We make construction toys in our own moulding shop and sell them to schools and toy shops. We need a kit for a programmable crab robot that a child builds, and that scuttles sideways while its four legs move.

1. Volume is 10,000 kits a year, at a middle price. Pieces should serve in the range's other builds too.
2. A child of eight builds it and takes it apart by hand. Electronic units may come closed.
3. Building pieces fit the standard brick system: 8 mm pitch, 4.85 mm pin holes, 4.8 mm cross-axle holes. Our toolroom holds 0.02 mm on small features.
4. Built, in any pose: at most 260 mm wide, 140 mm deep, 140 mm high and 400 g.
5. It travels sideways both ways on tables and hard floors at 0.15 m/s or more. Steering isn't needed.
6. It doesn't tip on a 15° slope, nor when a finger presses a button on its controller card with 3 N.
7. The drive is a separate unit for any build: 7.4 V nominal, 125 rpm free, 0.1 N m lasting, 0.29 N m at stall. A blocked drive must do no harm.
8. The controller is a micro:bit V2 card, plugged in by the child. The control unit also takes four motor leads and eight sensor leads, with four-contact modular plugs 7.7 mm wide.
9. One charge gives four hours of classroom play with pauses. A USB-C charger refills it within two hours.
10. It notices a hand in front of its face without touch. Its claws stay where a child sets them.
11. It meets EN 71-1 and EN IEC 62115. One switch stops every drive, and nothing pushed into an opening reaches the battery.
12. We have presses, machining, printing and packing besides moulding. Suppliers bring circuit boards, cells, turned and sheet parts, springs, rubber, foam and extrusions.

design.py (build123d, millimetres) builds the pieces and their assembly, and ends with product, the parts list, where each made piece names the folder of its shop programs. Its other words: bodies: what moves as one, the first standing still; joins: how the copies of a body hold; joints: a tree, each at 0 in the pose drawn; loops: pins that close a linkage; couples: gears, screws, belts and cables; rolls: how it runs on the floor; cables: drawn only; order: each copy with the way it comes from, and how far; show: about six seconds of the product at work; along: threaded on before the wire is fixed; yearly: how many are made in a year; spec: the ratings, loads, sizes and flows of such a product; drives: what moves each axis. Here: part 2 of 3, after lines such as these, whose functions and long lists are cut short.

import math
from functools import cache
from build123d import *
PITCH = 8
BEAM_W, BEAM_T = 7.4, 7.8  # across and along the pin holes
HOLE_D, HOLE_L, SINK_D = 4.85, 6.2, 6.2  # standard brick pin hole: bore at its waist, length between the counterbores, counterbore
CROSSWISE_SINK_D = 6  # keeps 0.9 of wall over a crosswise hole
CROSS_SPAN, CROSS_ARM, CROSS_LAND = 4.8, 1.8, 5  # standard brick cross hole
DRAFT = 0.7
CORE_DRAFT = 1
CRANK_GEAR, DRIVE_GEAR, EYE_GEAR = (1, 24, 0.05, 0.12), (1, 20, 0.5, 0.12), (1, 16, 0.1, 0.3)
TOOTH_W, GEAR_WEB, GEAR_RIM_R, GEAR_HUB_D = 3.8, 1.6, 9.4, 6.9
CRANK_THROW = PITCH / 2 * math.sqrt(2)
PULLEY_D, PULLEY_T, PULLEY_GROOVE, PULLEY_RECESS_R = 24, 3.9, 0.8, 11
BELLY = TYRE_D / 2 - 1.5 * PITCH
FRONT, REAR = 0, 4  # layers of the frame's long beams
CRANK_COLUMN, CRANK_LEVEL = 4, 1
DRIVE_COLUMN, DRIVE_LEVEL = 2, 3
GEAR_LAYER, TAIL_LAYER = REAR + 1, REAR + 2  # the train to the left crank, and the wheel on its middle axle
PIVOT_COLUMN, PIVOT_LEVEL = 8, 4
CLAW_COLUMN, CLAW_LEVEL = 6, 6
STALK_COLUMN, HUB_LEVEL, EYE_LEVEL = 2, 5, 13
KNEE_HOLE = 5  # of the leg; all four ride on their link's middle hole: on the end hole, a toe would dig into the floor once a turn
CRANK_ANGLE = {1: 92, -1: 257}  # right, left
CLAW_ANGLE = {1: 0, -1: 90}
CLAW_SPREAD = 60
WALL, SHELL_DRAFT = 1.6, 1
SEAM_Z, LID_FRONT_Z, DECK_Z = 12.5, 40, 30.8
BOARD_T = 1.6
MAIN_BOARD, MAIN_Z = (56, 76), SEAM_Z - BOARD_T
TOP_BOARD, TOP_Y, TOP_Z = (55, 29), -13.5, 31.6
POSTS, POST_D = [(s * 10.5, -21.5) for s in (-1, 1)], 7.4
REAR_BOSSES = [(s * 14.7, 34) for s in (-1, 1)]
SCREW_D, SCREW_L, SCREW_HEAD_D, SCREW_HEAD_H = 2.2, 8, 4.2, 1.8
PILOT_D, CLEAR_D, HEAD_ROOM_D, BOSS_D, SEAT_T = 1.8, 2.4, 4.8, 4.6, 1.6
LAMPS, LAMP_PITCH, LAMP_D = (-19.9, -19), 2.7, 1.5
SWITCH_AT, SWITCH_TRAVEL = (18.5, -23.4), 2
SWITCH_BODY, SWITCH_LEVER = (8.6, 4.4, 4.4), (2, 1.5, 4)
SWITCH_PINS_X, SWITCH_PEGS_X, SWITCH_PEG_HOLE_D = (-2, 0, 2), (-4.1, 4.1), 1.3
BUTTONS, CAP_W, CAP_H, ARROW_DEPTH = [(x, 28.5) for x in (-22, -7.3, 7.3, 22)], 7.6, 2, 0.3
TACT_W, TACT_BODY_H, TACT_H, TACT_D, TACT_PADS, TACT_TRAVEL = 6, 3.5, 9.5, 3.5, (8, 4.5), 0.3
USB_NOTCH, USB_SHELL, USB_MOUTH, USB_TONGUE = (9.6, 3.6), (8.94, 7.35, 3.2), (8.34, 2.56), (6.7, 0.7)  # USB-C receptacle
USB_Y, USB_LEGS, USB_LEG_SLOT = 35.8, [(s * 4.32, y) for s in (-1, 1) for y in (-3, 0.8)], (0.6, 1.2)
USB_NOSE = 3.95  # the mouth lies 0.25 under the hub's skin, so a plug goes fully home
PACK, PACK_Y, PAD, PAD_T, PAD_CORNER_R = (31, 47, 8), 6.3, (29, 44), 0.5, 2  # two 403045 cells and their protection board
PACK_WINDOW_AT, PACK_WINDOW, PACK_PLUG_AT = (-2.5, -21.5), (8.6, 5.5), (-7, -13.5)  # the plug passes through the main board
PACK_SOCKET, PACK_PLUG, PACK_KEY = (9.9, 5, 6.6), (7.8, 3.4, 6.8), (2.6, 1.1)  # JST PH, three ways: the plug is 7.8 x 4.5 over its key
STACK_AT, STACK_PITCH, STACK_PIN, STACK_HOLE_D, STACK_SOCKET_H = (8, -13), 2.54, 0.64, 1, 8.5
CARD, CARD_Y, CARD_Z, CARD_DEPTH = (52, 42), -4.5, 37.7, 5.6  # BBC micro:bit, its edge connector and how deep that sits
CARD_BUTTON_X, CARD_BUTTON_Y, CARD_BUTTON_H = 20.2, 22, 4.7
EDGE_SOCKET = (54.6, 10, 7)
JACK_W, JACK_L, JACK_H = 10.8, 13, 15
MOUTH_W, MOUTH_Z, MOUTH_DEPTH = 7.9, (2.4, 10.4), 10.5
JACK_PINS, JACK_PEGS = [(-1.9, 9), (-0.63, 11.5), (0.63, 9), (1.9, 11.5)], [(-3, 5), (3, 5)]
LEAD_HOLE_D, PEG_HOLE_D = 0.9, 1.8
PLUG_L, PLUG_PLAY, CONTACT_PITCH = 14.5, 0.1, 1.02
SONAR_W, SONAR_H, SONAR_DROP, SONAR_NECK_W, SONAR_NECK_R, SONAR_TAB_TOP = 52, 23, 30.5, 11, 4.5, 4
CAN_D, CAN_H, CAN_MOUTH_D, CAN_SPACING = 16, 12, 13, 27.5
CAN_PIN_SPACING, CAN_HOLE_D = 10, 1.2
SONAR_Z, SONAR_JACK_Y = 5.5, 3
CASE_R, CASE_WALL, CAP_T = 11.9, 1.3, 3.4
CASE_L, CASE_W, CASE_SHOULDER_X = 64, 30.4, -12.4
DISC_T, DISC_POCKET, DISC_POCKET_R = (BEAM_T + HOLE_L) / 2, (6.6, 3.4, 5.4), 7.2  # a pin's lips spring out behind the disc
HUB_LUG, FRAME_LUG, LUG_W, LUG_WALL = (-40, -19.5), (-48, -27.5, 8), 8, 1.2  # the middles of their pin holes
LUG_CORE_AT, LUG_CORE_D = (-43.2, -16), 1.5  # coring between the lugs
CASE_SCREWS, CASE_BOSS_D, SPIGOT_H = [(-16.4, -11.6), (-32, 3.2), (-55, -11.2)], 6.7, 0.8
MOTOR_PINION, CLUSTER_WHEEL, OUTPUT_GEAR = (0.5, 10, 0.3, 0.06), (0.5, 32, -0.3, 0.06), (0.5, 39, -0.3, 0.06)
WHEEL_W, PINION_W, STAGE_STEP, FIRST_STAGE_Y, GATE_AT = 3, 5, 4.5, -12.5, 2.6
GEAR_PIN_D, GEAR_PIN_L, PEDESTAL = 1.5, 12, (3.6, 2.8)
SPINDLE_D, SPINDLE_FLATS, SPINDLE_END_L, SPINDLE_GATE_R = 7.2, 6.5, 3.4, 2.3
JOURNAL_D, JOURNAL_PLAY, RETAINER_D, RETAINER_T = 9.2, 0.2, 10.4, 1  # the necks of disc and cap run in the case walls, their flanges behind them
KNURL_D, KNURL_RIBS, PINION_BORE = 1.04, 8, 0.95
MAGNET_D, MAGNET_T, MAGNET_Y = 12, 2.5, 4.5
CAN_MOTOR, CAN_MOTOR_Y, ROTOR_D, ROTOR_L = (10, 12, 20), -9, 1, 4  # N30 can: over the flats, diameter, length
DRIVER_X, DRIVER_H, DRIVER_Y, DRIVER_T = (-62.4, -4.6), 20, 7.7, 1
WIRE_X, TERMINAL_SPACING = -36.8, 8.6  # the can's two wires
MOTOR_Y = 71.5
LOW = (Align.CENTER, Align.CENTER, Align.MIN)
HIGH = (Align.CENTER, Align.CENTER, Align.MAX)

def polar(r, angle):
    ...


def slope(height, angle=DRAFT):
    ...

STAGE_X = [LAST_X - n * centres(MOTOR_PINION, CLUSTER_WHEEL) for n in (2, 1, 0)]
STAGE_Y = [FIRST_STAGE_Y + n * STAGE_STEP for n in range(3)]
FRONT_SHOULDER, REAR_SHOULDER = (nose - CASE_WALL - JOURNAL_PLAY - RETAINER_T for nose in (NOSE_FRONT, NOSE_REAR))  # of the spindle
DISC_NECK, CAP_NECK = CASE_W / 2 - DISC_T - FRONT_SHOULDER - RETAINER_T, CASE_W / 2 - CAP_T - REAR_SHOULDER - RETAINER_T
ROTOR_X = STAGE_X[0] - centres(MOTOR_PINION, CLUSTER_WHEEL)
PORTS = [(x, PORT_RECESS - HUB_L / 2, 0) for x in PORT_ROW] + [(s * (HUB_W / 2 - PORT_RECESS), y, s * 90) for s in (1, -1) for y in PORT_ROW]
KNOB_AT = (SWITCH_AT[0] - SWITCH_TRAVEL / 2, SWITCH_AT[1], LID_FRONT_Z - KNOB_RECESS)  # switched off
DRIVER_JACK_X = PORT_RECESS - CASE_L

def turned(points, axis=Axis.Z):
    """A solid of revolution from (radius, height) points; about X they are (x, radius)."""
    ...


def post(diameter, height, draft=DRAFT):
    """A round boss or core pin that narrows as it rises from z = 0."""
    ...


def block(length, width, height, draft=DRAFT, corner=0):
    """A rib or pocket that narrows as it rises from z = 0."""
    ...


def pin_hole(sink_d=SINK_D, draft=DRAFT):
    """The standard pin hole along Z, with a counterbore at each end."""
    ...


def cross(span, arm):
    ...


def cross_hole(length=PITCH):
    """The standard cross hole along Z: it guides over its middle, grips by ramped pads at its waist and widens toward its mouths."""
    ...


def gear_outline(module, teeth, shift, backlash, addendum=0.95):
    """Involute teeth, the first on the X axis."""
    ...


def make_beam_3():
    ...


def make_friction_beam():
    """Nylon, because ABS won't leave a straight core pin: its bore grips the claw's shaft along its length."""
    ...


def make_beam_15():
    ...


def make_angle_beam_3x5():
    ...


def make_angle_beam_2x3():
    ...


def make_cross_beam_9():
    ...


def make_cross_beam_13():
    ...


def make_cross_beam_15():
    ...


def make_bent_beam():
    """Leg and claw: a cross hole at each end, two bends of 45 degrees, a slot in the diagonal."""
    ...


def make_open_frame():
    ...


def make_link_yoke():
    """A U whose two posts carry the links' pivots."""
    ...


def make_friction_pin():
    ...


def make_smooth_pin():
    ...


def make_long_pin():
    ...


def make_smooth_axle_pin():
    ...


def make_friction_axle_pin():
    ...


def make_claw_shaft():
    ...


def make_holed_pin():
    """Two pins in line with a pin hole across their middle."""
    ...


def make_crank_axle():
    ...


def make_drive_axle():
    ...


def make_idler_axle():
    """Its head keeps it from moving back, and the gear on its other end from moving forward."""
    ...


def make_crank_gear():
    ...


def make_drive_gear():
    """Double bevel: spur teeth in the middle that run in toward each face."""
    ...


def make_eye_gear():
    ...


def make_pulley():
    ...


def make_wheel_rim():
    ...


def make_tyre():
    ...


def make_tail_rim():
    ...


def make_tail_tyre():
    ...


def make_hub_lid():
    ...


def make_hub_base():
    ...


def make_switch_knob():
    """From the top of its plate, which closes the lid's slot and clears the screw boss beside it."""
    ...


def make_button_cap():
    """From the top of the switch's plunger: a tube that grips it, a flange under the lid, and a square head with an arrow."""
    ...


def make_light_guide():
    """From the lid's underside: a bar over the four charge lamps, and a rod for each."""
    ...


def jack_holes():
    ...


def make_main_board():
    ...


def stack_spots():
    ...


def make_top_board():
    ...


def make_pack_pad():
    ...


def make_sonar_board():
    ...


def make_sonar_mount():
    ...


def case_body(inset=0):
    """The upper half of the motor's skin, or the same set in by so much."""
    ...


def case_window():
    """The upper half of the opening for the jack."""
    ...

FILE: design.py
def case_half():
    """What both halves share, as the upper one: shell, pedestals for the gear pins, the can's cradle and the board's slots."""
    depth = CASE_R - CASE_WALL / 2
    can_w, can_d, can_l = CAN_MOTOR
    ribs = [(x, y + edge, *PEDESTAL) for x, y in zip(STAGE_X, STAGE_Y) for edge in (-0.2 - PEDESTAL[1] / 2, WHEEL_W + PINION_W + 0.2 + PEDESTAL[1] / 2)]
    ribs[0] = (STAGE_X[0], STAGE_Y[0] - 1.1, PEDESTAL[0], 1.8)
    ribs += [(ROTOR_X, CAN_MOTOR_Y + y, can_w + 2.6, 1.2) for y in (3.5, 13)]
    ribs += [(ROTOR_X - can_w / 2 + 0.1, CAN_MOTOR_Y - 0.7, 2.4, 1.2), (ROTOR_X - can_w / 2 + 1.2, CAN_MOTOR_Y + can_l + 1.8, 1.2, 3.4)]
    ribs += [(CASE_SCREWS[0][0] + 1.6, CASE_SCREWS[0][1] - 1.3, 3, 2.4)]  # it fills the corner in front of the first screw's boss
    with BuildPart() as half:
        add(case_body())
        add(case_body(CASE_WALL), mode=Mode.SUBTRACT)
        for x, y, length, width in ribs:
            with Locations(Location((x, y, depth), (180, 0, 0))):
                add(block(length + 2 * slope(depth), width + 2 * slope(depth), depth))
        for x in (DRIVER_X[0] + 8, DRIVER_X[1] - 14):
            with Locations(Location((x, DRIVER_Y + DRIVER_T / 2, depth), (180, 0, 0))):
                add(block(1.2, DRIVER_T + 2.6, depth - DRIVER_H / 2 + 1))
        with Locations((sum(DRIVER_X) / 2, DRIVER_Y + DRIVER_T / 2, 0)):
            add(block(DRIVER_X[1] - DRIVER_X[0] + 0.2, DRIVER_T + 0.3, DRIVER_H / 2 + 0.1), mode=Mode.SUBTRACT)
        with BuildSketch(Plane.XZ.offset(-CAN_MOTOR_Y)):
            with Locations((ROTOR_X, 0)):
                Circle(can_d / 2)
                Rectangle(can_w, can_d, mode=Mode.INTERSECT)
        extrude(amount=-can_l, mode=Mode.SUBTRACT)
        with Locations(*[(x, y + (WHEEL_W + PINION_W) / 2 + pin_shift(y), 0) for x, y in zip(STAGE_X, STAGE_Y)]):
            Cylinder(GEAR_PIN_D / 2, GEAR_PIN_L + 0.2, rotation=(90, 0, 0), mode=Mode.SUBTRACT)
        Cylinder((JOURNAL_D + JOURNAL_PLAY) / 2, CASE_W, rotation=(90, 0, 0), mode=Mode.SUBTRACT)
        add(case_window(), mode=Mode.SUBTRACT)
    return half.part


def pin_shift(y):
    """The first gear's pin sits further back, to keep the front wall whole."""
    return 0.6 * (y == FIRST_STAGE_Y)


def lug_hollows(grow=0):
    """The rooms under the lugs, into which the pins' lips spring."""
    (hub_x, hub_y), (x, y, z) = HUB_LUG, FRAME_LUG
    width, nose, root = LUG_W - 2 * LUG_WALL + grow, y - BEAM_T / 2 + CASE_WALL, -CASE_W / 2
    with BuildPart() as rooms:
        with Locations((hub_x, hub_y)):
            add(post(width, CASE_R - (BEAM_T + HOLE_L) / 2 + grow))
        for start, height in ((nose, z - HOLE_D / 2 - CASE_WALL), (y + HOLE_L / 2, CASE_R - LUG_WALL)):
            with Locations((x, (start + root) / 2, 0)):
                add(block(width, root - start + grow, height + grow))
        with Locations(LUG_CORE_AT):
            add(post(LUG_CORE_D + grow, CASE_R - CASE_WALL + grow))
    return rooms.part


def make_motor_upper_case():
    depth = CASE_R - CASE_WALL / 2
    (hub_x, hub_y), (x, y, z) = HUB_LUG, FRAME_LUG
    nose, root = y - BEAM_T / 2, CASE_WALL / 2 - CASE_W / 2
    with BuildPart() as case:
        add(case_half())
        with BuildSketch() as lugs:  # one is pinned into the frame, the other under the hub
            Polygon((x - LUG_W / 2, root), (x - LUG_W / 2, nose), (x + LUG_W / 2, nose), (x + LUG_W / 2, hub_y - LUG_W / 2), (hub_x + LUG_W / 2, hub_y - LUG_W / 2),
                    (hub_x + LUG_W / 2, root), align=None)
            fillet(lugs.vertices().group_by(Axis.X)[-1].sort_by(Axis.Y)[0], HOLE_L / 2)
        extrude(amount=CASE_R, taper=DRAFT)
        add(lug_hollows(), mode=Mode.SUBTRACT)
        with Locations((hub_x, hub_y, CASE_R - BEAM_T / 2)):
            add(pin_hole().split(Plane.XY.offset(-HOLE_L / 2)), mode=Mode.SUBTRACT)  # the hollow is the lower counterbore
        with Locations(Location((x, nose, z), (90, 0, 0))):
            CounterBoreHole(HOLE_D / 2, CROSSWISE_SINK_D / 2, (BEAM_T - HOLE_L) / 2, depth=BEAM_T)
        with Locations(*[Location((*at, depth), (180, 0, 0)) for at in CASE_SCREWS]):
            add(post(BOSS_D + 0.4, depth))
            add(post(BOSS_D - 0.6, depth + SPIGOT_H))
        with Locations(Location((CASE_SCREWS[2][0], CASE_SCREWS[2][1] - BOSS_D / 2 - 0.2, depth), (180, 0, 0))):  # a web to the front wall
            add(block(BOSS_D - 0.8, CASE_WALL + 0.5, depth))
        with Locations(*[(*at, -SPIGOT_H) for at in CASE_SCREWS]):
            add(post(PILOT_D, CASE_R - CASE_WALL), mode=Mode.SUBTRACT)
    return case.part


def make_motor_lower_case():
    with BuildPart() as case:
        add(case_half().mirror(Plane.XY))
        with Locations(*[(x, y, -CASE_R) for x, y in CASE_SCREWS]):
            add(post(CASE_BOSS_D, CASE_R))
            add(post(HEAD_ROOM_D, CASE_R - SEAT_T - SPIGOT_H), mode=Mode.SUBTRACT)
        with Locations(*CASE_SCREWS):
            CounterBoreHole(CLEAR_D / 2, BOSS_D / 2 - 0.3, SPIGOT_H)
    return case.part


def make_motor_pinion():
    with BuildPart() as gear:
        extrude(gear_outline(*MOTOR_PINION, addendum=0.8), amount=WHEEL_W)
        Hole(PINION_BORE / 2)
    return gear.part


def make_cluster_gear():
    with BuildPart() as gear:
        extrude(gear_outline(*CLUSTER_WHEEL), amount=WHEEL_W)
        with Locations((0, 0, WHEEL_W)):
            Cylinder(CLUSTER_WHEEL[0] * (CLUSTER_WHEEL[1] / 2 - 4.2), WHEEL_W / 2, align=HIGH, mode=Mode.SUBTRACT)
        extrude(gear_outline(*MOTOR_PINION, addendum=0.8), amount=WHEEL_W + PINION_W)
        with Locations((GATE_AT, 0, 0)):  # a well for the gate's vestige
            Cylinder(1.2, 0.4, align=LOW, mode=Mode.SUBTRACT)
        Hole(GEAR_PIN_D / 2 + 0.1)
    return gear.part


def spindle_end(grow=0):
    """The two flats that drive the disc and the cap; they lie between the arms of the cross."""
    with BuildSketch() as section:
        Circle((SPINDLE_D - 0.2 + grow) / 2)
        Rectangle(SPINDLE_D + 1, SPINDLE_FLATS + grow, rotation=45, mode=Mode.INTERSECT)
    return section.sketch


def make_output_gear():
    """The last wheel and the hollow spindle in one."""
    with BuildPart() as gear:
        extrude(gear_outline(*OUTPUT_GEAR), amount=STAGE_STEP)
        with BuildSketch(Plane.XY.reverse()):
            Circle(OUTPUT_GEAR[0] * (OUTPUT_GEAR[1] / 2 - 4.2))
        extrude(amount=-(STAGE_STEP - GEAR_WEB), mode=Mode.SUBTRACT)
        with Locations((0, 0, STAGE_STEP)):
            add(post(SPINDLE_D + 0.1, REAR_SHOULDER - STAGE_STEP))
        with Locations(Location((0, 0, STAGE_STEP), (180, 0, 0))):
            add(post(SPINDLE_D + 0.14, FRONT_SHOULDER + STAGE_STEP))
        extrude(spindle_end(), amount=REAR_SHOULDER + SPINDLE_END_L)
        extrude(spindle_end(), amount=-FRONT_SHOULDER - SPINDLE_END_L)
        add(cross_hole(CASE_W), mode=Mode.SUBTRACT)
    return gear.part


def output_end(thickness, neck):
    """From its back: a round plate, and below it the journal and the flange that the case halves close round."""
    hub = neck + RETAINER_T
    with BuildPart() as plate:
        add(post(2 * CASE_R, thickness, draft=CORE_DRAFT))
        fillet(plate.edges().sort_by(Axis.Z)[-1], 0.6)
        Cylinder(JOURNAL_D / 2, hub, align=HIGH)
        with Locations((0, 0, -hub)):
            Cylinder(RETAINER_D / 2, RETAINER_T, align=LOW)
        with BuildSketch(Plane.XY.offset(-hub)):
            add(spindle_end(-0.06))
        extrude(amount=SPINDLE_END_L + 0.4, mode=Mode.SUBTRACT)
        extrude(cross(CROSS_SPAN + 0.2, CROSS_ARM + 0.3), amount=thickness, mode=Mode.SUBTRACT)
    return plate.part


def make_output_disc():
    """The motor's working flange, with four standard pin holes."""
    with BuildPart() as disc:
        add(output_end(DISC_T, DISC_NECK))
        with Locations((0, 0, DISC_T)), PolarLocations(PITCH, 4):
            CounterBoreHole(HOLE_D / 2, CROSSWISE_SINK_D / 2, (BEAM_T - HOLE_L) / 2)
        with BuildSketch(Plane.XY.offset(DISC_T)):
            with PolarLocations(DISC_POCKET_R, 4, 45):
                SlotOverall(*DISC_POCKET[:2])
        extrude(amount=-DISC_POCKET[2], taper=DRAFT, mode=Mode.SUBTRACT)
    return disc.part


def make_output_cap():
    """The spindle's rear bearing; an axle passes through it."""
    return output_end(CAP_T, CAP_NECK)


def driver_outline():
    with BuildSketch() as outline:
        with Locations((sum(DRIVER_X) / 2, 0)):
            RectangleRounded(DRIVER_X[1] - DRIVER_X[0], DRIVER_H, 1)
        with Locations((ROTOR_X, 0)):
            RectangleRounded(CAN_MOTOR[0] + 0.6, CAN_MOTOR[1] + 0.4, 1.5, mode=Mode.SUBTRACT)
    return outline.sketch


def make_driver_board():
    with BuildPart() as board:
        with BuildSketch():
            add(driver_outline())
            with Locations(Location((DRIVER_JACK_X, 0, 0), -90)):
                add(jack_holes(), mode=Mode.SUBTRACT)
            with Locations((WIRE_X, 0)), GridLocations(0, TERMINAL_SPACING, 1, 2):
                Circle(LEAD_HOLE_D / 2, mode=Mode.SUBTRACT)
        extrude(amount=DRIVER_T)
    return board.part


# ================================================================ Bought parts

def make_jack():
    """4P4C jack: it stands on z = 0 with its mouth at y = 0, facing -Y."""
    floor, roof = MOUTH_Z
    with BuildPart() as jack:
        Box(JACK_W, JACK_L, JACK_H, align=(Align.CENTER, Align.MIN, Align.MIN))
        for width, start, z0, z1 in ((MOUTH_W, 0, floor, roof), (MOUTH_W - 2, 0, roof, roof + 1.2), (MOUTH_W - 4.4, 0, roof, roof + 3), (MOUTH_W - 2, 1.5, roof, roof + 3)):
            with Locations((0, start, z0)):
                Box(width, MOUTH_DEPTH - start, z1 - z0, align=(Align.CENTER, Align.MIN, Align.MIN), mode=Mode.SUBTRACT)
        with Locations((0, MOUTH_DEPTH - 3, floor + 0.5)), GridLocations(CONTACT_PITCH, 0, 4, 1):  # contact springs
            Box(0.4, 6.6, 0.4, rotation=(14, 0, 0))
        for spots, d in ((JACK_PINS, LEAD_HOLE_D - 0.4), (JACK_PEGS, PEG_HOLE_D - 0.1)):
            with Locations(*spots):
                Cylinder(d / 2, BOARD_T + 1, align=HIGH)
    return jack.part


def make_plug():
    """4P4C plug, drawn where it sits in the jack, with its latch behind the jack's lip."""
    floor, roof = MOUTH_Z[0] + PLUG_PLAY, MOUTH_Z[1] - PLUG_PLAY
    nose = MOUTH_DEPTH - PLUG_PLAY
    with BuildPart() as plug:
        with Locations((0, nose, floor)):
            Box(MOUTH_W - 2 * PLUG_PLAY, PLUG_L, roof - floor, align=(Align.CENTER, Align.MAX, Align.MIN))
            Box(4 * CONTACT_PITCH, 7, 1.8, align=(Align.CENTER, Align.MAX, Align.MIN), mode=Mode.SUBTRACT)
        for width, end in ((MOUTH_W - 2.4, 1.6), (MOUTH_W - 4.8, -4.5)):
            rise = (nose - end) * 0.21
            with BuildSketch(Plane.YZ):
                Polygon((nose, roof - 0.2), (end, roof + rise), (end, roof + rise - 0.8), (nose - 3, roof - 0.2), align=None)
            extrude(amount=width / 2, both=True)
    return plug.part


def make_microbit():
    """From the middle of its edge connector, mid-thickness."""
    w, length = CARD
    with BuildPart() as card:
        with BuildSketch() as outline:
            Rectangle(w, length, align=(Align.CENTER, Align.MIN))
            fillet(outline.vertices().group_by(Axis.Y)[-1], 3)
            with Locations(*[(x, 6.5) for x in (-21.6, -11.4, 0, 11.4, 21.6)]):
                Circle(2, mode=Mode.SUBTRACT)
            with Locations((7.8, 31.2), (-3.3, 39.7), (3.3, 39.7)):  # holes for the microphone and the USB socket's legs
                Circle(0.4, mode=Mode.SUBTRACT)
        extrude(amount=BOARD_T / 2, both=True)
        with Locations((0, CARD_BUTTON_Y, BOARD_T / 2)):
            with GridLocations(4, 4, 5, 5):  # lamps
                Box(0.9, 1.7, 0.6, align=LOW)
            with GridLocations(2 * CARD_BUTTON_X, 0, 2, 1):  # buttons A and B
                Box(TACT_W, TACT_W, TACT_BODY_H, align=LOW)
                Cylinder(TACT_D / 2, CARD_BUTTON_H, align=LOW)
                with GridLocations(TACT_W - 1.6, TACT_W - 1.6, 2, 2):  # the studs that hold their covers
                    Cylinder(0.5, TACT_BODY_H + 0.4, align=LOW)
                with GridLocations(TACT_PADS[1], TACT_W + 0.6, 2, 2):  # their legs
                    Box(0.7, 0.8, 1.6, align=LOW)
        for x, y, size in ((0, length - 2.3, (7.6, 5.6, 2.8)), (-18.5, length - 4.5, (7.9, 7.6, 5.5)), (-9.5, length - 4, (5, 5, 2.6)),
                           (0, 22, (11, 11, 2.8)), (14, 25, (7, 7, 1)), (-14, 25, (5, 5, 1))):  # USB, battery socket, reset, speaker, chips
            with Locations((x, y, -BOARD_T / 2)):
                Box(*size, align=HIGH)
    return card.part


def make_edge_socket():
    """It stands on z = 0; the card's edge lies at y = 0."""
    w, length, h = EDGE_SOCKET
    with BuildPart() as socket:
        with Locations((0, CARD_DEPTH, 0)):
            Box(w, length, h, align=(Align.CENTER, Align.MAX, Align.MIN))
        with Locations((0, 0, CARD_Z - TOP_Z - BOARD_T)):
            Box(CARD[0] + 0.2, length, BOARD_T - 0.03, align=(Align.CENTER, Align.MIN, Align.CENTER), mode=Mode.SUBTRACT)
    return socket.part


def make_usb_socket():
    """It stands on z = 0 with its mouth toward +Y."""
    w, length, h = USB_SHELL
    with BuildPart() as socket:
        mouth = Plane((0, USB_NOSE, h / 2), x_dir=(1, 0, 0), z_dir=(0, -1, 0))
        with BuildSketch(mouth):
            SlotOverall(w, h)
        extrude(amount=length)
        with BuildSketch(mouth):
            SlotOverall(*USB_MOUTH)
            Rectangle(*USB_TONGUE, mode=Mode.SUBTRACT)
        extrude(amount=length - 1.15, mode=Mode.SUBTRACT)
        with Locations(*[(x, y, -1) for x, y in USB_LEGS]):
            Box(0.28, 0.7, 1 + h / 2, align=LOW)
    return socket.part


def make_pack_socket():
    with BuildPart() as socket:
        Box(*PACK_SOCKET, align=LOW)
        add(make_pack_plug(grip=0), mode=Mode.SUBTRACT)
    return socket.part


def make_pack_plug(grip=0.06):
    """Drawn where it sits in its socket, which grips its ends; the rib keys it."""
    with BuildPart() as plug:
        with Locations((0, 0, 1.8)):
            Box(PACK_PLUG[0] + grip, *PACK_PLUG[1:], align=LOW)
            with Locations((0, PACK_PLUG[1] / 2, 0)):
                Box(*PACK_KEY, PACK_PLUG[2], align=(Align.CENTER, Align.MIN, Align.MIN))
    return plug.part


def make_stack_socket():
    with BuildPart() as socket:
        Box(5 * STACK_PITCH, 2 * STACK_PITCH, STACK_SOCKET_H, align=LOW)
        with Locations(*[(x, y, STACK_SOCKET_H) for x, y in stack_spots()]):
            Box(STACK_PIN - 0.02, STACK_PIN - 0.02, 6.5, align=HIGH, mode=Mode.SUBTRACT)
    return socket.part


def make_stack_header():
    """It hangs under z = 0."""
    reach = TOP_Z - SEAM_Z - STACK_SOCKET_H + 6
    with BuildPart() as header:
        Box(5 * STACK_PITCH, 2 * STACK_PITCH, STACK_PITCH, align=HIGH)
        with Locations(*[(x, y, -reach) for x, y in stack_spots()]):
            Box(STACK_PIN, STACK_PIN, reach + BOARD_T + 1.2, align=LOW)
    return header.part


def make_slide_switch_body():
    length, w, h = SWITCH_BODY
    with BuildPart() as body:
        Box(length, w, h, align=LOW)
        with Locations((0, 0, h)):
            Box(SWITCH_LEVER[0] + SWITCH_TRAVEL, SWITCH_LEVER[1] + 0.2, 2, mode=Mode.SUBTRACT)
        for row, size in ((SWITCH_PINS_X, (0.6, 0.4)), (SWITCH_PEGS_X, (0.3, 1.1))):
            with Locations(*[(x, 0) for x in row]):
                Box(*size, BOARD_T + 1.2, align=HIGH)
    return body.part


def make_slide_switch_lever():
    with BuildPart() as lever:
        with Locations((-SWITCH_TRAVEL / 2, 0, SWITCH_BODY[2] - 0.95)):
            Box(*SWITCH_LEVER[:2], SWITCH_LEVER[2] + 0.95, align=LOW)
    return lever.part


def make_tact_switch_body():
    with BuildPart() as body:
        Box(TACT_W, TACT_W, TACT_BODY_H, align=LOW)
        with GridLocations(TACT_PADS[0] - 0.6, TACT_PADS[1], 2, 2):
            Box(1.6, 0.7, 0.3, align=LOW)
        with Locations((0, 0, TACT_BODY_H)):
            Cylinder(TACT_D / 2 + 0.1, 1.6, mode=Mode.SUBTRACT)
    return body.part


def make_tact_switch_plunger():
    with BuildPart() as plunger:
        with Locations((0, 0, TACT_H)):
            Cylinder(TACT_D / 2, TACT_H - TACT_BODY_H + 0.8 - TACT_TRAVEL, align=HIGH)
        chamfer(plunger.faces().sort_by(Axis.Z)[-1].edges(), 0.3)
    return plunger.part


def make_cell_pack():
    with BuildPart() as pack:
        Box(*PACK, align=LOW)
        fillet(pack.edges().filter_by(Axis.Y), 1.5)
    return pack.part


def make_transducer_can():
    with BuildPart() as can:
        Cylinder(CAN_D / 2, CAN_H, align=LOW)
        fillet(can.edges().sort_by(Axis.Z)[-1], 0.7)
        with Locations((0, 0, CAN_H)):
            Cylinder(CAN_MOUTH_D / 2, 1.4, align=HIGH, mode=Mode.SUBTRACT)
        with GridLocations(0, CAN_PIN_SPACING, 1, 2):
            Cylinder(0.45, BOARD_T + 1, align=HIGH)
    return can.part


def make_transducer_mesh():
    with BuildPart() as mesh:
        with BuildSketch(Plane.XY.offset(CAN_H - 1.4)):
            Circle(CAN_MOUTH_D / 2)
        extrude(amount=0.8)
        with BuildSketch(Plane.XY.offset(CAN_H - 0.6)):  # the weave
            with Locations(*[p for p in GridLocations(1.3, 1.3, 9, 9).local_locations if p.position.length < CAN_MOUTH_D / 2 - 0.8]):
                Rectangle(0.8, 0.8)
        extrude(amount=-0.4, mode=Mode.SUBTRACT)
    return mesh.part


def make_motor_can():
    """Its front lies on z = 0, the shaft points to +Z."""
    w, d, length = CAN_MOTOR
    with BuildPart() as can:
        Cylinder(d / 2, length, align=HIGH)
        Box(w, d, length, align=HIGH, mode=Mode.INTERSECT)
        Cylinder(2, 0.5, align=LOW)
        with Locations((0, 0, -length)):
            Cylinder(2.4, 1, align=HIGH)
            with GridLocations(0, TERMINAL_SPACING, 1, 2):
                Box(1.5, 0.3, 1.6, align=HIGH)
        Cylinder(ROTOR_D / 2 + 0.03, 2 * ROTOR_L, mode=Mode.SUBTRACT)
    return can.part


def make_motor_shaft():
    with BuildPart() as shaft:
        Cylinder(ROTOR_D / 2, 2 * ROTOR_L - 0.1)
        chamfer(shaft.faces().sort_by(Axis.Z)[-1].edges(), 0.2)
        with Locations((0, 0, 1)), PolarLocations(KNURL_D / 2 - 0.1, KNURL_RIBS):  # a straight knurl under the pinion
            Box(0.2, 0.1, 2.4, align=LOW)
    return shaft.part


def make_ring_magnet():
    with BuildPart() as magnet:
        Cylinder(MAGNET_D / 2, MAGNET_T, align=LOW)
        Hole(SPINDLE_D / 2 + 0.07)
    return magnet.part


def make_gear_pin():
    with BuildPart() as pin:
        Cylinder(GEAR_PIN_D / 2, GEAR_PIN_L, align=LOW)
        chamfer(pin.edges().filter_by(GeomType.CIRCLE), 0.15)
    return pin.part


def make_screw():
    with BuildPart() as screw:
        add(turned([(0, -SCREW_L), (0.2, -SCREW_L), (SCREW_D / 2, 0.8 * SCREW_D - SCREW_L), (SCREW_D / 2, 0), (SCREW_HEAD_D / 2, 0),
                    (SCREW_HEAD_D / 2, 1.1), (SCREW_HEAD_D / 3, SCREW_HEAD_H), (0, SCREW_HEAD_H)]))
        with BuildSketch(Plane.XY.offset(SCREW_HEAD_H)):
            add(cross(SCREW_D, 0.5))
        extrude(amount=-1, mode=Mode.SUBTRACT)
    return screw.part


# ================================================================ Where everything goes

RIGHT, BACK, UP = Vector(1, 0, 0), Vector(0, 1, 0), Vector(0, 0, 1)
SIDES = (1, -1)
SIDE_NAME = {1: "right", -1: "left"}


def node(column, layer, level):
    return Vector(column * PITCH, (layer + 0.5) * PITCH, BELLY + (level + 0.5) * PITCH)


def place(at, x_dir, z_dir):
    return Location(Plane(at, x_dir=x_dir, z_dir=z_dir))


def heading(angle):
    x, z = polar(1, angle)
    return Vector(x, 0, z)


def bearing(vector):
    return math.degrees(math.atan2(vector.Z, vector.X))


def facing(at, angle=0, flip=False):
    """A flat piece with its holes along Y and its X axis at that angle; flipped, it shows its other face."""
    return place(at, heading(angle), BACK if flip else -BACK)


def in_layer(point, layer):
    return Vector(point.X, node(0, layer, 0).Y, point.Z)


def meshed(angle, teeth, toward, mate, near=0):
    """The turn of a gear of `mate` teeth that lies in direction `toward` from one of `teeth` teeth turned by `angle`."""
    step = 360 / mate
    turn = toward + 180 + step / 2 - (angle - toward) * teeth / mate
    return turn + step * round((near - turn) / step)


def linkage(side):
    """Crank pin, knee pin and link pivot of one side, in the front layer of the frame."""
    root = node(side * CRANK_COLUMN, 0, CRANK_LEVEL) + heading(CRANK_ANGLE[side]) * CRANK_THROW
    pivot = node(side * PIVOT_COLUMN, 0, PIVOT_LEVEL)
    gap, reach = (pivot - root).length, KNEE_HOLE * PITCH
    below = math.degrees(math.acos((gap ** 2 + reach ** 2 - PITCH ** 2) / (2 * gap * reach)))
    return root, root + heading(bearing(pivot - root) - side * below) * reach, pivot


CRANK_TURN = {side: CRANK_ANGLE[side] - 45 for side in SIDES}
DRIVE_TURN = meshed(CRANK_TURN[1], CRANK_GEAR[1], 135, DRIVE_GEAR[1], near=40)
# Behind the frame the drive gear's twin turns a 24 in the middle, that a 20, and that the left crank: all three wheels turn alike
IDLERS = {"middle idler": (0, CRANK_LEVEL, CRANK_TURN[1]), "left idler": (-DRIVE_COLUMN, DRIVE_LEVEL, DRIVE_TURN)}  # column, level, turn
# side, the frame's layer that it hangs on, the way out from there
LEGS = [(side, layer, out) for layer, out in ((FRONT, -1), (REAR, 1)) for side in SIDES]
LEG_NAMES = [f"{SIDE_NAME[side]} {'front' if out < 0 else 'rear'}" for side, _, out in LEGS]

HUB = Location(node(0, 3.5, HUB_LEVEL - 0.5))
MAIN = HUB * Location((0, 0, SEAM_Z))
TOP = HUB * Location((0, 0, TOP_Z + BOARD_T))
SONAR = facing(node(0, -2.5, HUB_LEVEL))
SONAR_FACE = SONAR * Location((0, 0, SONAR_Z + BOARD_T))
MOTOR_AT = Vector(DRIVE_COLUMN * PITCH, MOTOR_Y, node(0, 0, DRIVE_LEVEL).Z)
MOTOR = Location(MOTOR_AT)
DRIVER = facing(MOTOR_AT + BACK * (DRIVER_Y + DRIVER_T))
JACKS = [MAIN * Location((x, y, 0), turn) for x, y, turn in PORTS] + [SONAR_FACE * Location((0, SONAR_JACK_Y, 0), 180), DRIVER * Location((DRIVER_JACK_X, 0, DRIVER_T), -90)]
PLUGGED = (3, 8, 13, 14)  # the jacks that hold a plug: motor port 3, the last sensor port on the right, sonar, motor
CANS = [SONAR_FACE * Location((s * CAN_SPACING / 2, -SONAR_DROP, 0)) for s in SIDES]

STAGE_TURN = [meshed(DRIVE_TURN, OUTPUT_GEAR[1], 180, MOTOR_PINION[1])]
for _ in STAGE_X:
    STAGE_TURN.insert(0, meshed(STAGE_TURN[0], CLUSTER_WHEEL[1], 180, MOTOR_PINION[1]))  # the rotor first


def in_motor(x, y, turn=0):
    """A part of the motor whose axis points to the back."""
    return facing(MOTOR_AT + Vector(x, y, 0), turn, flip=True)


def pin_at(at, axis, turn=0):
    """A pin or axle along that axis; turn sets its slit or its cross."""
    return place(at, axis, BACK if axis.Z else heading(turn + 90))


# Each pin: its place, its axis, and the copies that it passes, from -X to +X of the pin.
FRAME_OF, ANGLE_OF, BACKING_OF = ({1: f"{name}-1", -1: f"{name}-2"} for name in ("Open frame", "Blue angle beam", "Stalk angle beam"))
RAIL, STACK, STALK_OF = "Cross beam 9-1", [f"Cross beam 9-{n}" for n in (2, 3, 4)], {1: "Cross beam 9-5", -1: "Cross beam 9-6"}

BLACK_PINS = {
    "yokes": [(node(s * PIVOT_COLUMN, j, 0.5), UP, f"Holed pin-{2 * n + m + 1}", f"Link yoke-{n + 1}") for n, s in enumerate(SIDES) for m, j in enumerate((1, 3))],
    "rear beam": [(node(s * 7, REAR, 0.5), UP, FRAME_OF[s], "Cross beam 15-2") for s in SIDES],
    "level 3": [(node(s * 5, FRONT, 2.5), UP, "White beam-1", "Cross beam 13-1") for s in SIDES] + [(node(s * 3, REAR, 2.5), UP, *STACK[:2]) for s in SIDES],
    "level 4": [(node(s * 3, FRONT, 3.5), UP, "Cross beam 13-1", RAIL) for s in SIDES] + [(node(s, REAR, 3.5), UP, *STACK[1:]) for s in SIDES],
    "angles": [(node(s * i, 0.5, 4), BACK, RAIL, ANGLE_OF[s]) for s in SIDES for i in (2, 4)],
    "motor": [(node(-4, REAR + 0.5, 4), BACK, STACK[2], "Motor upper case-1")],
    "hub": [(node(s, FRONT, 4.5), UP, RAIL, "Hub base-1") for s in SIDES] + [(node(s * 3, REAR, 4.5), UP, STACK[2], "Hub base-1") for s in SIDES]
    + [(node(-3, TAIL_LAYER, 4.5), UP, "Motor upper case-1", "Hub base-1")],
    "stalks": [(node(s * STALK_COLUMN, -2.5, HUB_LEVEL + 2), BACK, STALK_OF[s], BACKING_OF[s]) for s in SIDES],
}
LONG_PINS = {
    "frame": [(node(s * i, FRONT, 0.5), UP, FRAME_OF[s], "Cross beam 15-1", "White beam-1") for s in SIDES for i in (1, 7)]
    + [(node(s, REAR, 0.5), UP, FRAME_OF[s], "Cross beam 15-2", STACK[0]) for s in SIDES],
    "stalks": [(node(s * STALK_COLUMN, -1.5, HUB_LEVEL), -BACK, "Hub base-1", BACKING_OF[s], STALK_OF[s]) for s in SIDES],
    "sonar": [(node(s, -1.5, HUB_LEVEL), -BACK, "Hub base-1", BACKING_OF[s], "Sonar mount-1", "Sonar board-1") for s in SIDES],
}
BLUE_PINS = [(node(s * CLAW_COLUMN, 1.5, 4), BACK, ANGLE_OF[s], f"Black beam-{n + 1}") for n, s in enumerate(SIDES)]
GREY_PINS = [(node(s * STALK_COLUMN, -3.5, EYE_LEVEL), BACK, f"Eye gear-{n + 1}", STALK_OF[s]) for n, s in enumerate(SIDES)]
# side, layer, turn of each claw beam: the front one, then the rear one
CLAW_BEAMS = [(s, layer, CLAW_ANGLE[s] + spread) for s in SIDES for layer, spread in ((-2, 0), (0, CLAW_SPREAD))]


def rows(table):
    return [row for group in table.values() for row in group]


def claw_root(side, layer, turn):
    return node(side * CLAW_COLUMN, layer, CLAW_LEVEL) - heading(turn) * PITCH


def leg_points(side, layer, out):
    """Crank pin, knee pin and pivot of one leg, each in the plane between the two pieces that it joins."""
    root, knee, pivot = linkage(side)
    return in_layer(root, layer + 1.5 * out), in_layer(knee, layer + 1.5 * out), in_layer(pivot, layer + 0.5 * out)


def leg_angle(side):
    root, knee, _ = linkage(side)
    return bearing(knee - root)


def link_angle(side):
    _, knee, pivot = linkage(side)
    return bearing(knee - pivot)


if __name__ == "__main__":
    beam_3, cross_beam_9, cross_beam_15, bent_beam = make_beam_3(), make_cross_beam_9(), make_cross_beam_15(), make_bent_beam()
    open_frame, link_yoke, angle_3x5, angle_2x3 = make_open_frame(), make_link_yoke(), make_angle_beam_3x5(), make_angle_beam_2x3()
    friction_pin, smooth_pin, long_pin, holed_pin = make_friction_pin(), make_smooth_pin(), make_long_pin(), make_holed_pin()
    smooth_axle_pin, friction_axle_pin, claw_shaft, crank_axle = make_smooth_axle_pin(), make_friction_axle_pin(), make_claw_shaft(), make_crank_axle()
    crank_gear, drive_gear, eye_gear, pulley, idler_axle = make_crank_gear(), make_drive_gear(), make_eye_gear(), make_pulley(), make_idler_axle()
    friction_beam, wheel_rim, tyre, jack, plug, screw = make_friction_beam(), make_wheel_rim(), make_tyre(), make_jack(), make_plug(), make_screw()
    tact_body, tact_plunger, button_cap = make_tact_switch_body(), make_tact_switch_plunger(), make_button_cap()
    cluster_gear, gear_pin, pack_pad, can, mesh = make_cluster_gear(), make_gear_pin(), make_pack_pad(), make_transducer_can(), make_transducer_mesh()
    assembly = Compound(children=[
        *[Location(node(s * CRANK_COLUMN, 2, 0)) * open_frame for s in SIDES],  # Open frame
        *[facing(node(0, layer, CRANK_LEVEL)) * cross_beam_15 for layer in (FRONT, REAR)],  # Cross beam 15
        Location(node(-7, FRONT, 2)) * make_beam_15(),  # White beam-1
        facing(node(0, FRONT, DRIVE_LEVEL)) * make_cross_beam_13(),  # Cross beam 13-1
        facing(node(0, FRONT, 4)) * cross_beam_9,  # Cross beam 9-1
        *[facing(node(0, REAR, level)) * cross_beam_9 for level in (2, 3, 4)],  # Cross beam 9
        *[facing(node(s * STALK_COLUMN, -3, (HUB_LEVEL + EYE_LEVEL) / 2), 90) * cross_beam_9 for s in SIDES],  # Cross beam 9
        *[facing(node(s * STALK_COLUMN, -2, HUB_LEVEL), 90 + 90 * s, flip=s > 0) * angle_2x3 for s in SIDES],  # Stalk angle beam
        *[facing(node(s * STALK_COLUMN, -4, EYE_LEVEL), 5 * s) * eye_gear for s in SIDES],  # Eye gear
        *[place(node(s * PIVOT_COLUMN, 2, 1), BACK, RIGHT) * link_yoke for s in SIDES],  # Link yoke
        *[Location(node(s * PIVOT_COLUMN, layer, 0)) * holed_pin for s in SIDES for layer in (1, 3)],  # Holed pin
        *[place(node(s * (PIVOT_COLUMN + 1), 1, 0), BACK, RIGHT) * beam_3 for s in SIDES],  # Yellow beam
        *[facing(node(s * CLAW_COLUMN, 1, 4), 90 + 90 * s, flip=s > 0) * angle_3x5 for s in SIDES],  # Blue angle beam
        *[facing(node(s * CLAW_COLUMN, 2, 4), 90) * friction_beam for s in SIDES],  # Black beam
        *[pin_at(at, axis) * friction_pin for at, axis, *_ in rows(BLACK_PINS)],  # Black pin
        *[pin_at(at, axis) * friction_pin for at, axis, *_ in BLUE_PINS],  # Blue pin
        *[pin_at(at, axis, -30) * friction_pin for at, axis, *_ in GREY_PINS],  # Grey pin
        *[pin_at(at, axis, 90 * (group == "sonar")) * long_pin for group in LONG_PINS for at, axis, *_ in LONG_PINS[group]],  # Long pin

        pin_at(node(DRIVE_COLUMN, 4.5, DRIVE_LEVEL), BACK, DRIVE_TURN) * make_drive_axle(),  # Drive axle-1
        facing(node(DRIVE_COLUMN, FRONT - 1, DRIVE_LEVEL), DRIVE_TURN) * drive_gear,  # Drive gear-1
        *[facing(node(s * DRIVE_COLUMN, GEAR_LAYER, DRIVE_LEVEL), DRIVE_TURN) * drive_gear for s in SIDES],  # Drive gear
        *[pin_at(node(s * CRANK_COLUMN, 2, CRANK_LEVEL), BACK, CRANK_TURN[s]) * crank_axle for s in SIDES],  # Crank axle
        *[facing(node(s * CRANK_COLUMN, 2, CRANK_LEVEL), CRANK_TURN[s]) * wheel_rim for s in SIDES],  # Wheel rim
        *[facing(node(s * CRANK_COLUMN, 2, CRANK_LEVEL)) * tyre for s in SIDES],  # Tyre
        *[facing(node(s * CRANK_COLUMN, layer + out, CRANK_LEVEL), CRANK_TURN[s]) * crank_gear for s, layer, out in LEGS],  # Crank gear
        facing(node(0, GEAR_LAYER, CRANK_LEVEL), CRANK_TURN[1]) * crank_gear,  # Crank gear-5
        *[pin_at(node(column, FRONT - 0.5, level), BACK, turn) * idler_axle for column, level, turn in IDLERS.values()],  # Idler axle
        facing(node(0, TAIL_LAYER, CRANK_LEVEL), CRANK_TURN[1]) * make_tail_rim(),  # Tail rim-1
        facing(node(0, TAIL_LAYER, CRANK_LEVEL)) * make_tail_tyre(),  # Tail tyre-1
        *[facing(in_layer(linkage(s)[0], layer + 2 * out), leg_angle(s), flip=s < 0) * bent_beam for s, layer, out in LEGS],  # Leg
        *[facing(in_layer(linkage(s)[2], layer + out), link_angle(s)) * beam_3 for s, layer, out in LEGS],  # Link
        *[pin_at(leg_points(s, layer, out)[0], BACK * -out, leg_angle(s)) * smooth_axle_pin for s, layer, out in LEGS],  # Tan axle pin
        *[pin_at(leg_points(*leg)[n], BACK, 40) * smooth_pin for n in (2, 1) for leg in LEGS],  # Smooth pin

        *[facing(claw_root(s, layer, turn), turn, flip=layer < 0) * bent_beam for s, layer, turn in CLAW_BEAMS],  # Claw beam
        *[facing(node(s * CLAW_COLUMN, -1, CLAW_LEVEL) + BACK * (half * PULLEY_T / 2), CLAW_ANGLE[s]) * pulley for s in SIDES for half in (-1, 1)],  # Pulley
        *[pin_at(claw_root(s, (layer - 1) / 2, turn), BACK * -(layer + 1), turn) * friction_axle_pin for s, layer, turn in CLAW_BEAMS],  # Blue axle pin
        *[pin_at(node(s * CLAW_COLUMN, 1.5, CLAW_LEVEL), BACK, CLAW_ANGLE[s]) * claw_shaft for s in SIDES],  # Claw shaft

        HUB * make_hub_base(),  # Hub base-1
        HUB * make_hub_lid(),  # Hub lid-1
        *[HUB * Location((0, PACK_Y, z)) * pack_pad for z in (WALL, WALL + PAD_T + PACK[2])],  # Pack pad
        HUB * Location((0, PACK_Y, WALL + PAD_T)) * make_cell_pack(),  # Cell pack-1
        HUB * Location((0, 0, MAIN_Z)) * make_main_board(),  # Main board-1
        HUB * Location((0, 0, TOP_Z)) * make_top_board(),  # Top board-1
        MAIN * Location(STACK_AT) * make_stack_socket(),  # Stack socket-1
        MAIN * Location((0, USB_Y)) * make_usb_socket(),  # USB socket-1
        MAIN * Location(PACK_PLUG_AT) * make_pack_socket(),  # Pack socket-1
        MAIN * Location(PACK_PLUG_AT) * make_pack_plug(),  # Pack plug-1
        HUB * Location((*STACK_AT, TOP_Z)) * make_stack_header(),  # Stack header-1
        *[MAIN * Location(at) * tact_body for at in BUTTONS],  # Tact switch body
        *[MAIN * Location(at) * tact_plunger for at in BUTTONS],  # Tact switch plunger
        *[MAIN * Location((x, y, TACT_H), 180 * (n % 2)) * button_cap for n, (x, y) in enumerate(BUTTONS)],  # Button cap
        TOP * Location(SWITCH_AT) * make_slide_switch_body(),  # Slide switch body-1
        TOP * Location(SWITCH_AT) * make_slide_switch_lever(),  # Slide switch lever-1
        HUB * Location(KNOB_AT) * make_switch_knob(),  # Switch knob-1
        HUB * Location((*LAMPS, LID_FRONT_Z - WALL)) * make_light_guide(),  # Light guide-1
        TOP * Location((0, CARD_Y, 0)) * make_edge_socket(),  # Edge socket-1
        HUB * Location((0, CARD_Y, CARD_Z)) * make_microbit(),  # Coding board-1
        *[HUB * Location((x, y, z - SEAT_T), (180, 0, 0)) * screw for spots, z in ((POSTS, TOP_Z), (REAR_BOSSES, MAIN_Z)) for x, y in spots],  # Screw
        *[at * jack for at in JACKS],  # Jack
        *[JACKS[n - 1] * plug for n in PLUGGED],  # Plug

        SONAR * make_sonar_mount(),  # Sonar mount-1
        SONAR * Location((0, 0, SONAR_Z)) * make_sonar_board(),  # Sonar board-1
        *[at * can for at in CANS],  # Transducer can
        *[at * mesh for at in CANS],  # Transducer mesh

        MOTOR * make_motor_upper_case(),  # Motor upper case-1
        MOTOR * make_motor_lower_case(),  # Motor lower case-1
        *[MOTOR * Location((x, y, -SEAT_T - SPIGOT_H), (180, 0, 0)) * screw for x, y in CASE_SCREWS],  # Screw
        DRIVER * make_driver_board(),  # Driver board-1
        facing(MOTOR_AT + Vector(ROTOR_X, CAN_MOTOR_Y, 0)) * make_motor_can(),  # Motor can-1
        facing(MOTOR_AT + Vector(ROTOR_X, CAN_MOTOR_Y, 0)) * make_motor_shaft(),  # Motor shaft-1
        in_motor(ROTOR_X, FIRST_STAGE_Y - 0.2, STAGE_TURN[0]) * make_motor_pinion(),  # Motor pinion-1
        *[in_motor(x, y, turn) * cluster_gear for x, y, turn in zip(STAGE_X, STAGE_Y, STAGE_TURN[1:])],  # Cluster gear
        *[in_motor(x, y + (WHEEL_W + PINION_W - GEAR_PIN_L) / 2 + pin_shift(y)) * gear_pin for x, y in zip(STAGE_X, STAGE_Y)],  # Gear pin
        in_motor(0, 0, DRIVE_TURN) * make_output_gear(),  # Output gear-1
        in_motor(0, MAGNET_Y) * make_ring_magnet(),  # Encoder magnet-1
        facing(MOTOR_AT - BACK * (CASE_W / 2 - DISC_T), DRIVE_TURN + 90) * make_output_disc(),  # Output disc-1
        in_motor(0, CASE_W / 2 - CAP_T, DRIVE_TURN) * make_output_cap(),  # Output cap-1
    ])


# ================================================================ The product

def copies(name, *numbers):
    return [f"{name}-{n}" for n in numbers]


def run(name, count, first=1):
    return copies(name, *range(first, first + count))


def pins_of(name, table, group):
    return run(name, len(table[group]), 1 + sum(len(table[g]) for g in list(table)[:list(table).index(group)]))


def pin_joins(name, table):
    """A pin's lips snap behind the first and the last piece; its ribs press in those between."""
    return [[f"{name}-{n + 1}", piece, "snap" if piece in (passed[0], passed[-1]) else "press"] for n, (_, _, *passed) in enumerate(table) for piece in passed]


def made(folder, material, finish, **more):
    return {"folder": folder, "material": material, "finish": finish, **more}


def bought(name, material, finish, grams):
    return {"bought": name, "material": material, "finish": finish, "grams": grams}


def hinge(name, on, moves, at, **more):
    return {"name": name, "type": "hinge", "on": on, "moves": moves, "at": list(at), "axis": [0, -1, 0], **more}


def gears(follows, drive, between, teeth):
    return {"follows": follows, "drive": drive, "ratio": -teeth[1] / teeth[0], "between": between}


def put(what, way=None, travel=None, **more):
    step = {"put": [what] if isinstance(what, str) else what, **more}
    return {**step, "from": list(way), "travel": travel} if way else step


def at_plug(number, outward):
    """Where the lead leaves the plug in that jack, and its way there."""
    jack = JACKS[number - 1]
    end = (jack * Location((0, MOUTH_DEPTH - PLUG_PLAY - PLUG_L, sum(MOUTH_Z) / 2))).position
    return ["frame", list(end), list(Plane(jack).y_dir * (-1 if outward else 1))]


def along(*points):
    return [["frame", list(p)] for p in points]


def in_hub(x, y, z):
    return list((HUB * Location((x, y, z))).position)


def pack_wire(offset, colour):
    """From the pack's front, up through the main board's window and down into the plug."""
    (slot_x, slot_y), (plug_x, plug_y) = (PACK_WINDOW_AT[0], PACK_WINDOW_AT[1] + 0.7), PACK_PLUG_AT
    x, plug_top = slot_x + 1.3 * offset, SEAM_Z + 1.8 + PACK_PLUG[2]
    return {"d": 1.2, "finish": f"{colour} plastic", "through": [
        ["frame", in_hub(x, PACK_Y - PACK[1] / 2, WALL + PACK[2] / 2), [0, -1, 0]], ["frame", in_hub(x, slot_y, MAIN_Z), [0, 0, 1]], ["frame", in_hub(x, slot_y, plug_top), [0, 0, 1]],
        *along(in_hub((x + plug_x) / 2 + offset, (slot_y + plug_y) / 2, plug_top + 5)), ["frame", in_hub(plug_x + 2 * offset, plug_y, plug_top), [0, 0, -1]]]}


def can_wire(side, colour):
    """From a terminal at the can's back to its hole in the driver board."""
    terminal = MOTOR_AT + Vector(ROTOR_X + 0.75, CAN_MOTOR_Y + CAN_MOTOR[2] + 1, side * TERMINAL_SPACING / 2)
    hole = (DRIVER * Location((WIRE_X, side * TERMINAL_SPACING / 2))).position
    return {"d": 0.8, "finish": f"{colour} plastic", "through": [["frame", list(terminal), [1, 0, 0]], ["frame", list(hole), [0, -1, 0]]]}


GREY, DARK, WHITE, AZURE = "#a9b1ba plastic", "#5a616d plastic", "#f4f3f0 plastic", "#4fbfe8 plastic"
BLACK, BLUE, YELLOW, TAN, RED = "#1f2228 plastic", "#1c62d0 plastic", "#f0c62c plastic", "#dcc9a0 plastic", "#e8485c plastic"
ACETAL = "acetal (POM)"
GLASS_NYLON = "PA6, glass-filled"  # a blocked drive would bring an acetal axle to its yield
CAN_MOTOR_NAME = "brushed DC motor N30, 7.4 V, 16000 rpm, stall 3.1 mN m at 1.2 A, knurled shaft"
SLIDE_SWITCH_NAME = "slide switch SPDT, 8.6 x 4.4, 2 mm travel, lever 4"
TACT_SWITCH_NAME = "tactile switch 6 x 6 x 9.5, surface mount, 1.6 N"
TRANSDUCER_NAME = "ultrasonic transducer 16 mm, 40 kHz"
MAIN_SOCKETS = ["Stack socket-1", "USB socket-1", "Pack socket-1"]
STAGES = ["first stage", "second stage", "third stage"]
PLUG_WAY = [[0, 0, 8], [PACK_WINDOW_AT[0] - PACK_PLUG_AT[0], PACK_WINDOW_AT[1] - PACK_PLUG_AT[1] - PACK_KEY[1] / 2, 0], [0, 0, -30]]  # from its socket, back through the window
CLAW_RANGE = {1: [-20, 57], -1: [-62, 54]}  # set by hand: the right from leg to hub, the left from stalk to yoke

product = {
    "name": "Buildable crab robot toy",
    "yearly": 10000,
    "pieces": {
        "Open frame": made("open_frame", "ABS", GREY),
        "Cross beam 15": made("cross_beam_15", "ABS", GREY),
        "Cross beam 13": made("cross_beam_13", "ABS", GREY),
        "Cross beam 9": made("cross_beam_9", "ABS", GREY),
        "White beam": made("beam_15", "ABS", WHITE),
        "Link yoke": made("link_yoke", "ABS", GREY),
        "Stalk angle beam": made("angle_beam_2x3", "ABS", GREY),
        "Blue angle beam": made("angle_beam_3x5", "ABS", AZURE),
        "Link": made("beam_3", "ABS", AZURE),
        "Yellow beam": made("beam_3", "ABS", YELLOW),
        "Black beam": made("friction_beam", "PA6", BLACK),
        "Leg": made("bent_beam", "ABS", AZURE),
        "Claw beam": made("bent_beam", "ABS", WHITE),
        "Black pin": made("friction_pin", "PA6", BLACK),
        "Blue pin": made("friction_pin", "PA6", BLUE),
        "Grey pin": made("friction_pin", "PA6", GREY),
        "Long pin": made("long_pin", "PA6", BLUE),
        "Smooth pin": made("smooth_pin", ACETAL, GREY, flexible=True),  # a clip with a 0.8 wall: its four arms spring, its collar doesn't
        "Holed pin": made("holed_pin", "PA6", GREY),
        "Tan axle pin": made("smooth_axle_pin", "PA6", TAN),
        "Blue axle pin": made("friction_axle_pin", "PA6", BLUE),
        "Claw shaft": made("claw_shaft", "PA6", GREY),
        "Crank axle": made("crank_axle", GLASS_NYLON, GREY),
        "Drive axle": made("drive_axle", GLASS_NYLON, GREY),
        "Idler axle": made("idler_axle", GLASS_NYLON, BLACK),
        "Crank gear": made("crank_gear", ACETAL, GREY),
        "Drive gear": made("drive_gear", "PA6", BLACK),
        "Eye gear": made("eye_gear", ACETAL, GREY),
        "Pulley": made("pulley", "ABS", GREY),
        "Wheel rim": made("wheel_rim", "ABS", GREY),
        "Tyre": made("tyre", "TPE", "black rubber"),
        "Tail rim": made("tail_rim", "ABS", GREY),
        "Tail tyre": made("tail_tyre", "TPE", "black rubber"),
        "Hub base": made("hub_base", "ABS V0", DARK),
        "Hub lid": made("hub_lid", "ABS V0", WHITE),
        "Switch knob": made("switch_knob", "ABS", WHITE),
        "Button cap": made("button_cap", "ABS", WHITE),
        "Light guide": made("light_guide", "PC", "clear"),
        "Pack pad": made("pack_pad", "foam", "black foam"),
        "Main board": made("main_board", "FR4", "black"),
        "Top board": made("top_board", "FR4", "black"),
        "Sonar board": made("sonar_board", "FR4", "#6cc6f0 plastic"),
        "Driver board": made("driver_board", "FR4", "green"),
        "Sonar mount": made("sonar_mount", "ABS", WHITE),
        "Motor upper case": made("motor_upper_case", "ABS", WHITE),
        "Motor lower case": made("motor_lower_case", "ABS", WHITE),
        "Motor pinion": made("motor_pinion", "PA6", WHITE),
        "Cluster gear": made("cluster_gear", ACETAL, WHITE),
        "Output gear": made("output_gear", "PA6", WHITE),
        "Output disc": made("output_disc", ACETAL, WHITE),
        "Output cap": made("output_cap", ACETAL, RED),
        "Motor can": bought(CAN_MOTOR_NAME, "steel", "zinc steel", 8),
        "Motor shaft": bought(CAN_MOTOR_NAME, "steel", "steel", 0.05),
        "Encoder magnet": bought("ring magnet 12 x 7.3 x 2.5, magnetised across, for the angle encoder", "neodymium", "nickel", 1.3),
        "Gear pin": {"bought": "ISO2338 1.5x12"},
        "Screw": {"bought": "TAPPING 2.2x8"},
        "Cell pack": bought("lithium polymer battery pack 2S, 7.4 V, 0.55 Ah, with protection and balancing board, thermistor and keyed plug", "foil pouch, lithium polymer", "silver foil", 25),
        "Coding board": bought("BBC micro:bit V2 controller", "FR4", "#22262e plastic", 9.6),
        "Edge socket": bought("micro:bit edge connector, 40 contacts, right angle, surface mount", "pbt, glass-filled", "black plastic", 4.5),
        "Stack socket": bought("pin header, female 2x5, 2.54 mm pitch, 8.5 mm high, surface mount", "pbt, glass-filled", "black plastic", 0.5),
        "Stack header": bought("pin header 2x5, 2.54 mm pitch, long pins", "brass", "gold", 0.9),
        "USB socket": bought("USB-C receptacle, 16 contacts, 3 A", "stainless steel", "steel", 0.6),
        "Pack socket": bought("connector JST PH socket, 3 ways, top entry, surface mount, 2 A", "pa6", "#efe9d8 plastic", 0.4),
        "Pack plug": bought("connector JST PH plug, 3 ways, crimped on the pack's lead", "pa6", "white plastic", 0.2),
        "Jack": bought("modular jack 4P4C, side entry, 1.5 A", "pbt, glass-filled", "#8f98a3 plastic", 2),
        "Plug": bought("modular plug 4P4C, crimped on the lead", "PC", "clear", 1),
        "Slide switch body": bought(SLIDE_SWITCH_NAME, "zinc steel", "zinc steel", 0.37),
        "Slide switch lever": bought(SLIDE_SWITCH_NAME, "pom", "black plastic", 0.04),
        "Tact switch body": bought(TACT_SWITCH_NAME, "pa6", "black plastic", 0.25),
        "Tact switch plunger": bought(TACT_SWITCH_NAME, "pom", "grey plastic", 0.09),
        "Transducer can": bought(TRANSDUCER_NAME, "aluminium", "aluminium", 2),
        "Transducer mesh": bought(TRANSDUCER_NAME, "steel", "blackened steel", 0.1),
    },
    "bodies": {
        "frame": ["Open frame-1"],
        "output": ["Output gear-1", "Encoder magnet-1", "Output disc-1", "Output cap-1", "Drive axle-1", *run("Drive gear", 2)],
        "rotor": ["Motor shaft-1", "Motor pinion-1"],
        **{stage: [f"Cluster gear-{n}"] for n, stage in enumerate(STAGES, 1)},
        **{f"{SIDE_NAME[s]} crank": [f"Crank axle-{n}", f"Wheel rim-{n}", f"Tyre-{n}", *copies("Crank gear", n, n + 2)] for n, s in enumerate(SIDES, 1)},
        "middle idler": ["Idler axle-1", "Crank gear-5", "Tail rim-1", "Tail tyre-1"],
        "left idler": ["Idler axle-2", "Drive gear-3"],
        **{f"{name} leg": [f"Leg-{n}", f"Tan axle pin-{n}"] for n, name in enumerate(LEG_NAMES, 1)},
        **{f"{name} link": [f"Link-{n}", f"Smooth pin-{n + 4}"] for n, name in enumerate(LEG_NAMES, 1)},
        **{f"{SIDE_NAME[s]} claw": [f"Claw shaft-{n}", *[c for name in ("Claw beam", "Pulley", "Blue axle pin") for c in run(name, 2, 2 * n - 1)]] for n, s in enumerate(SIDES, 1)},
        **{f"button {n}": [f"Tact switch plunger-{n}", f"Button cap-{n}"] for n in range(1, 5)},
        "switch": ["Slide switch lever-1", "Switch knob-1"],
    },
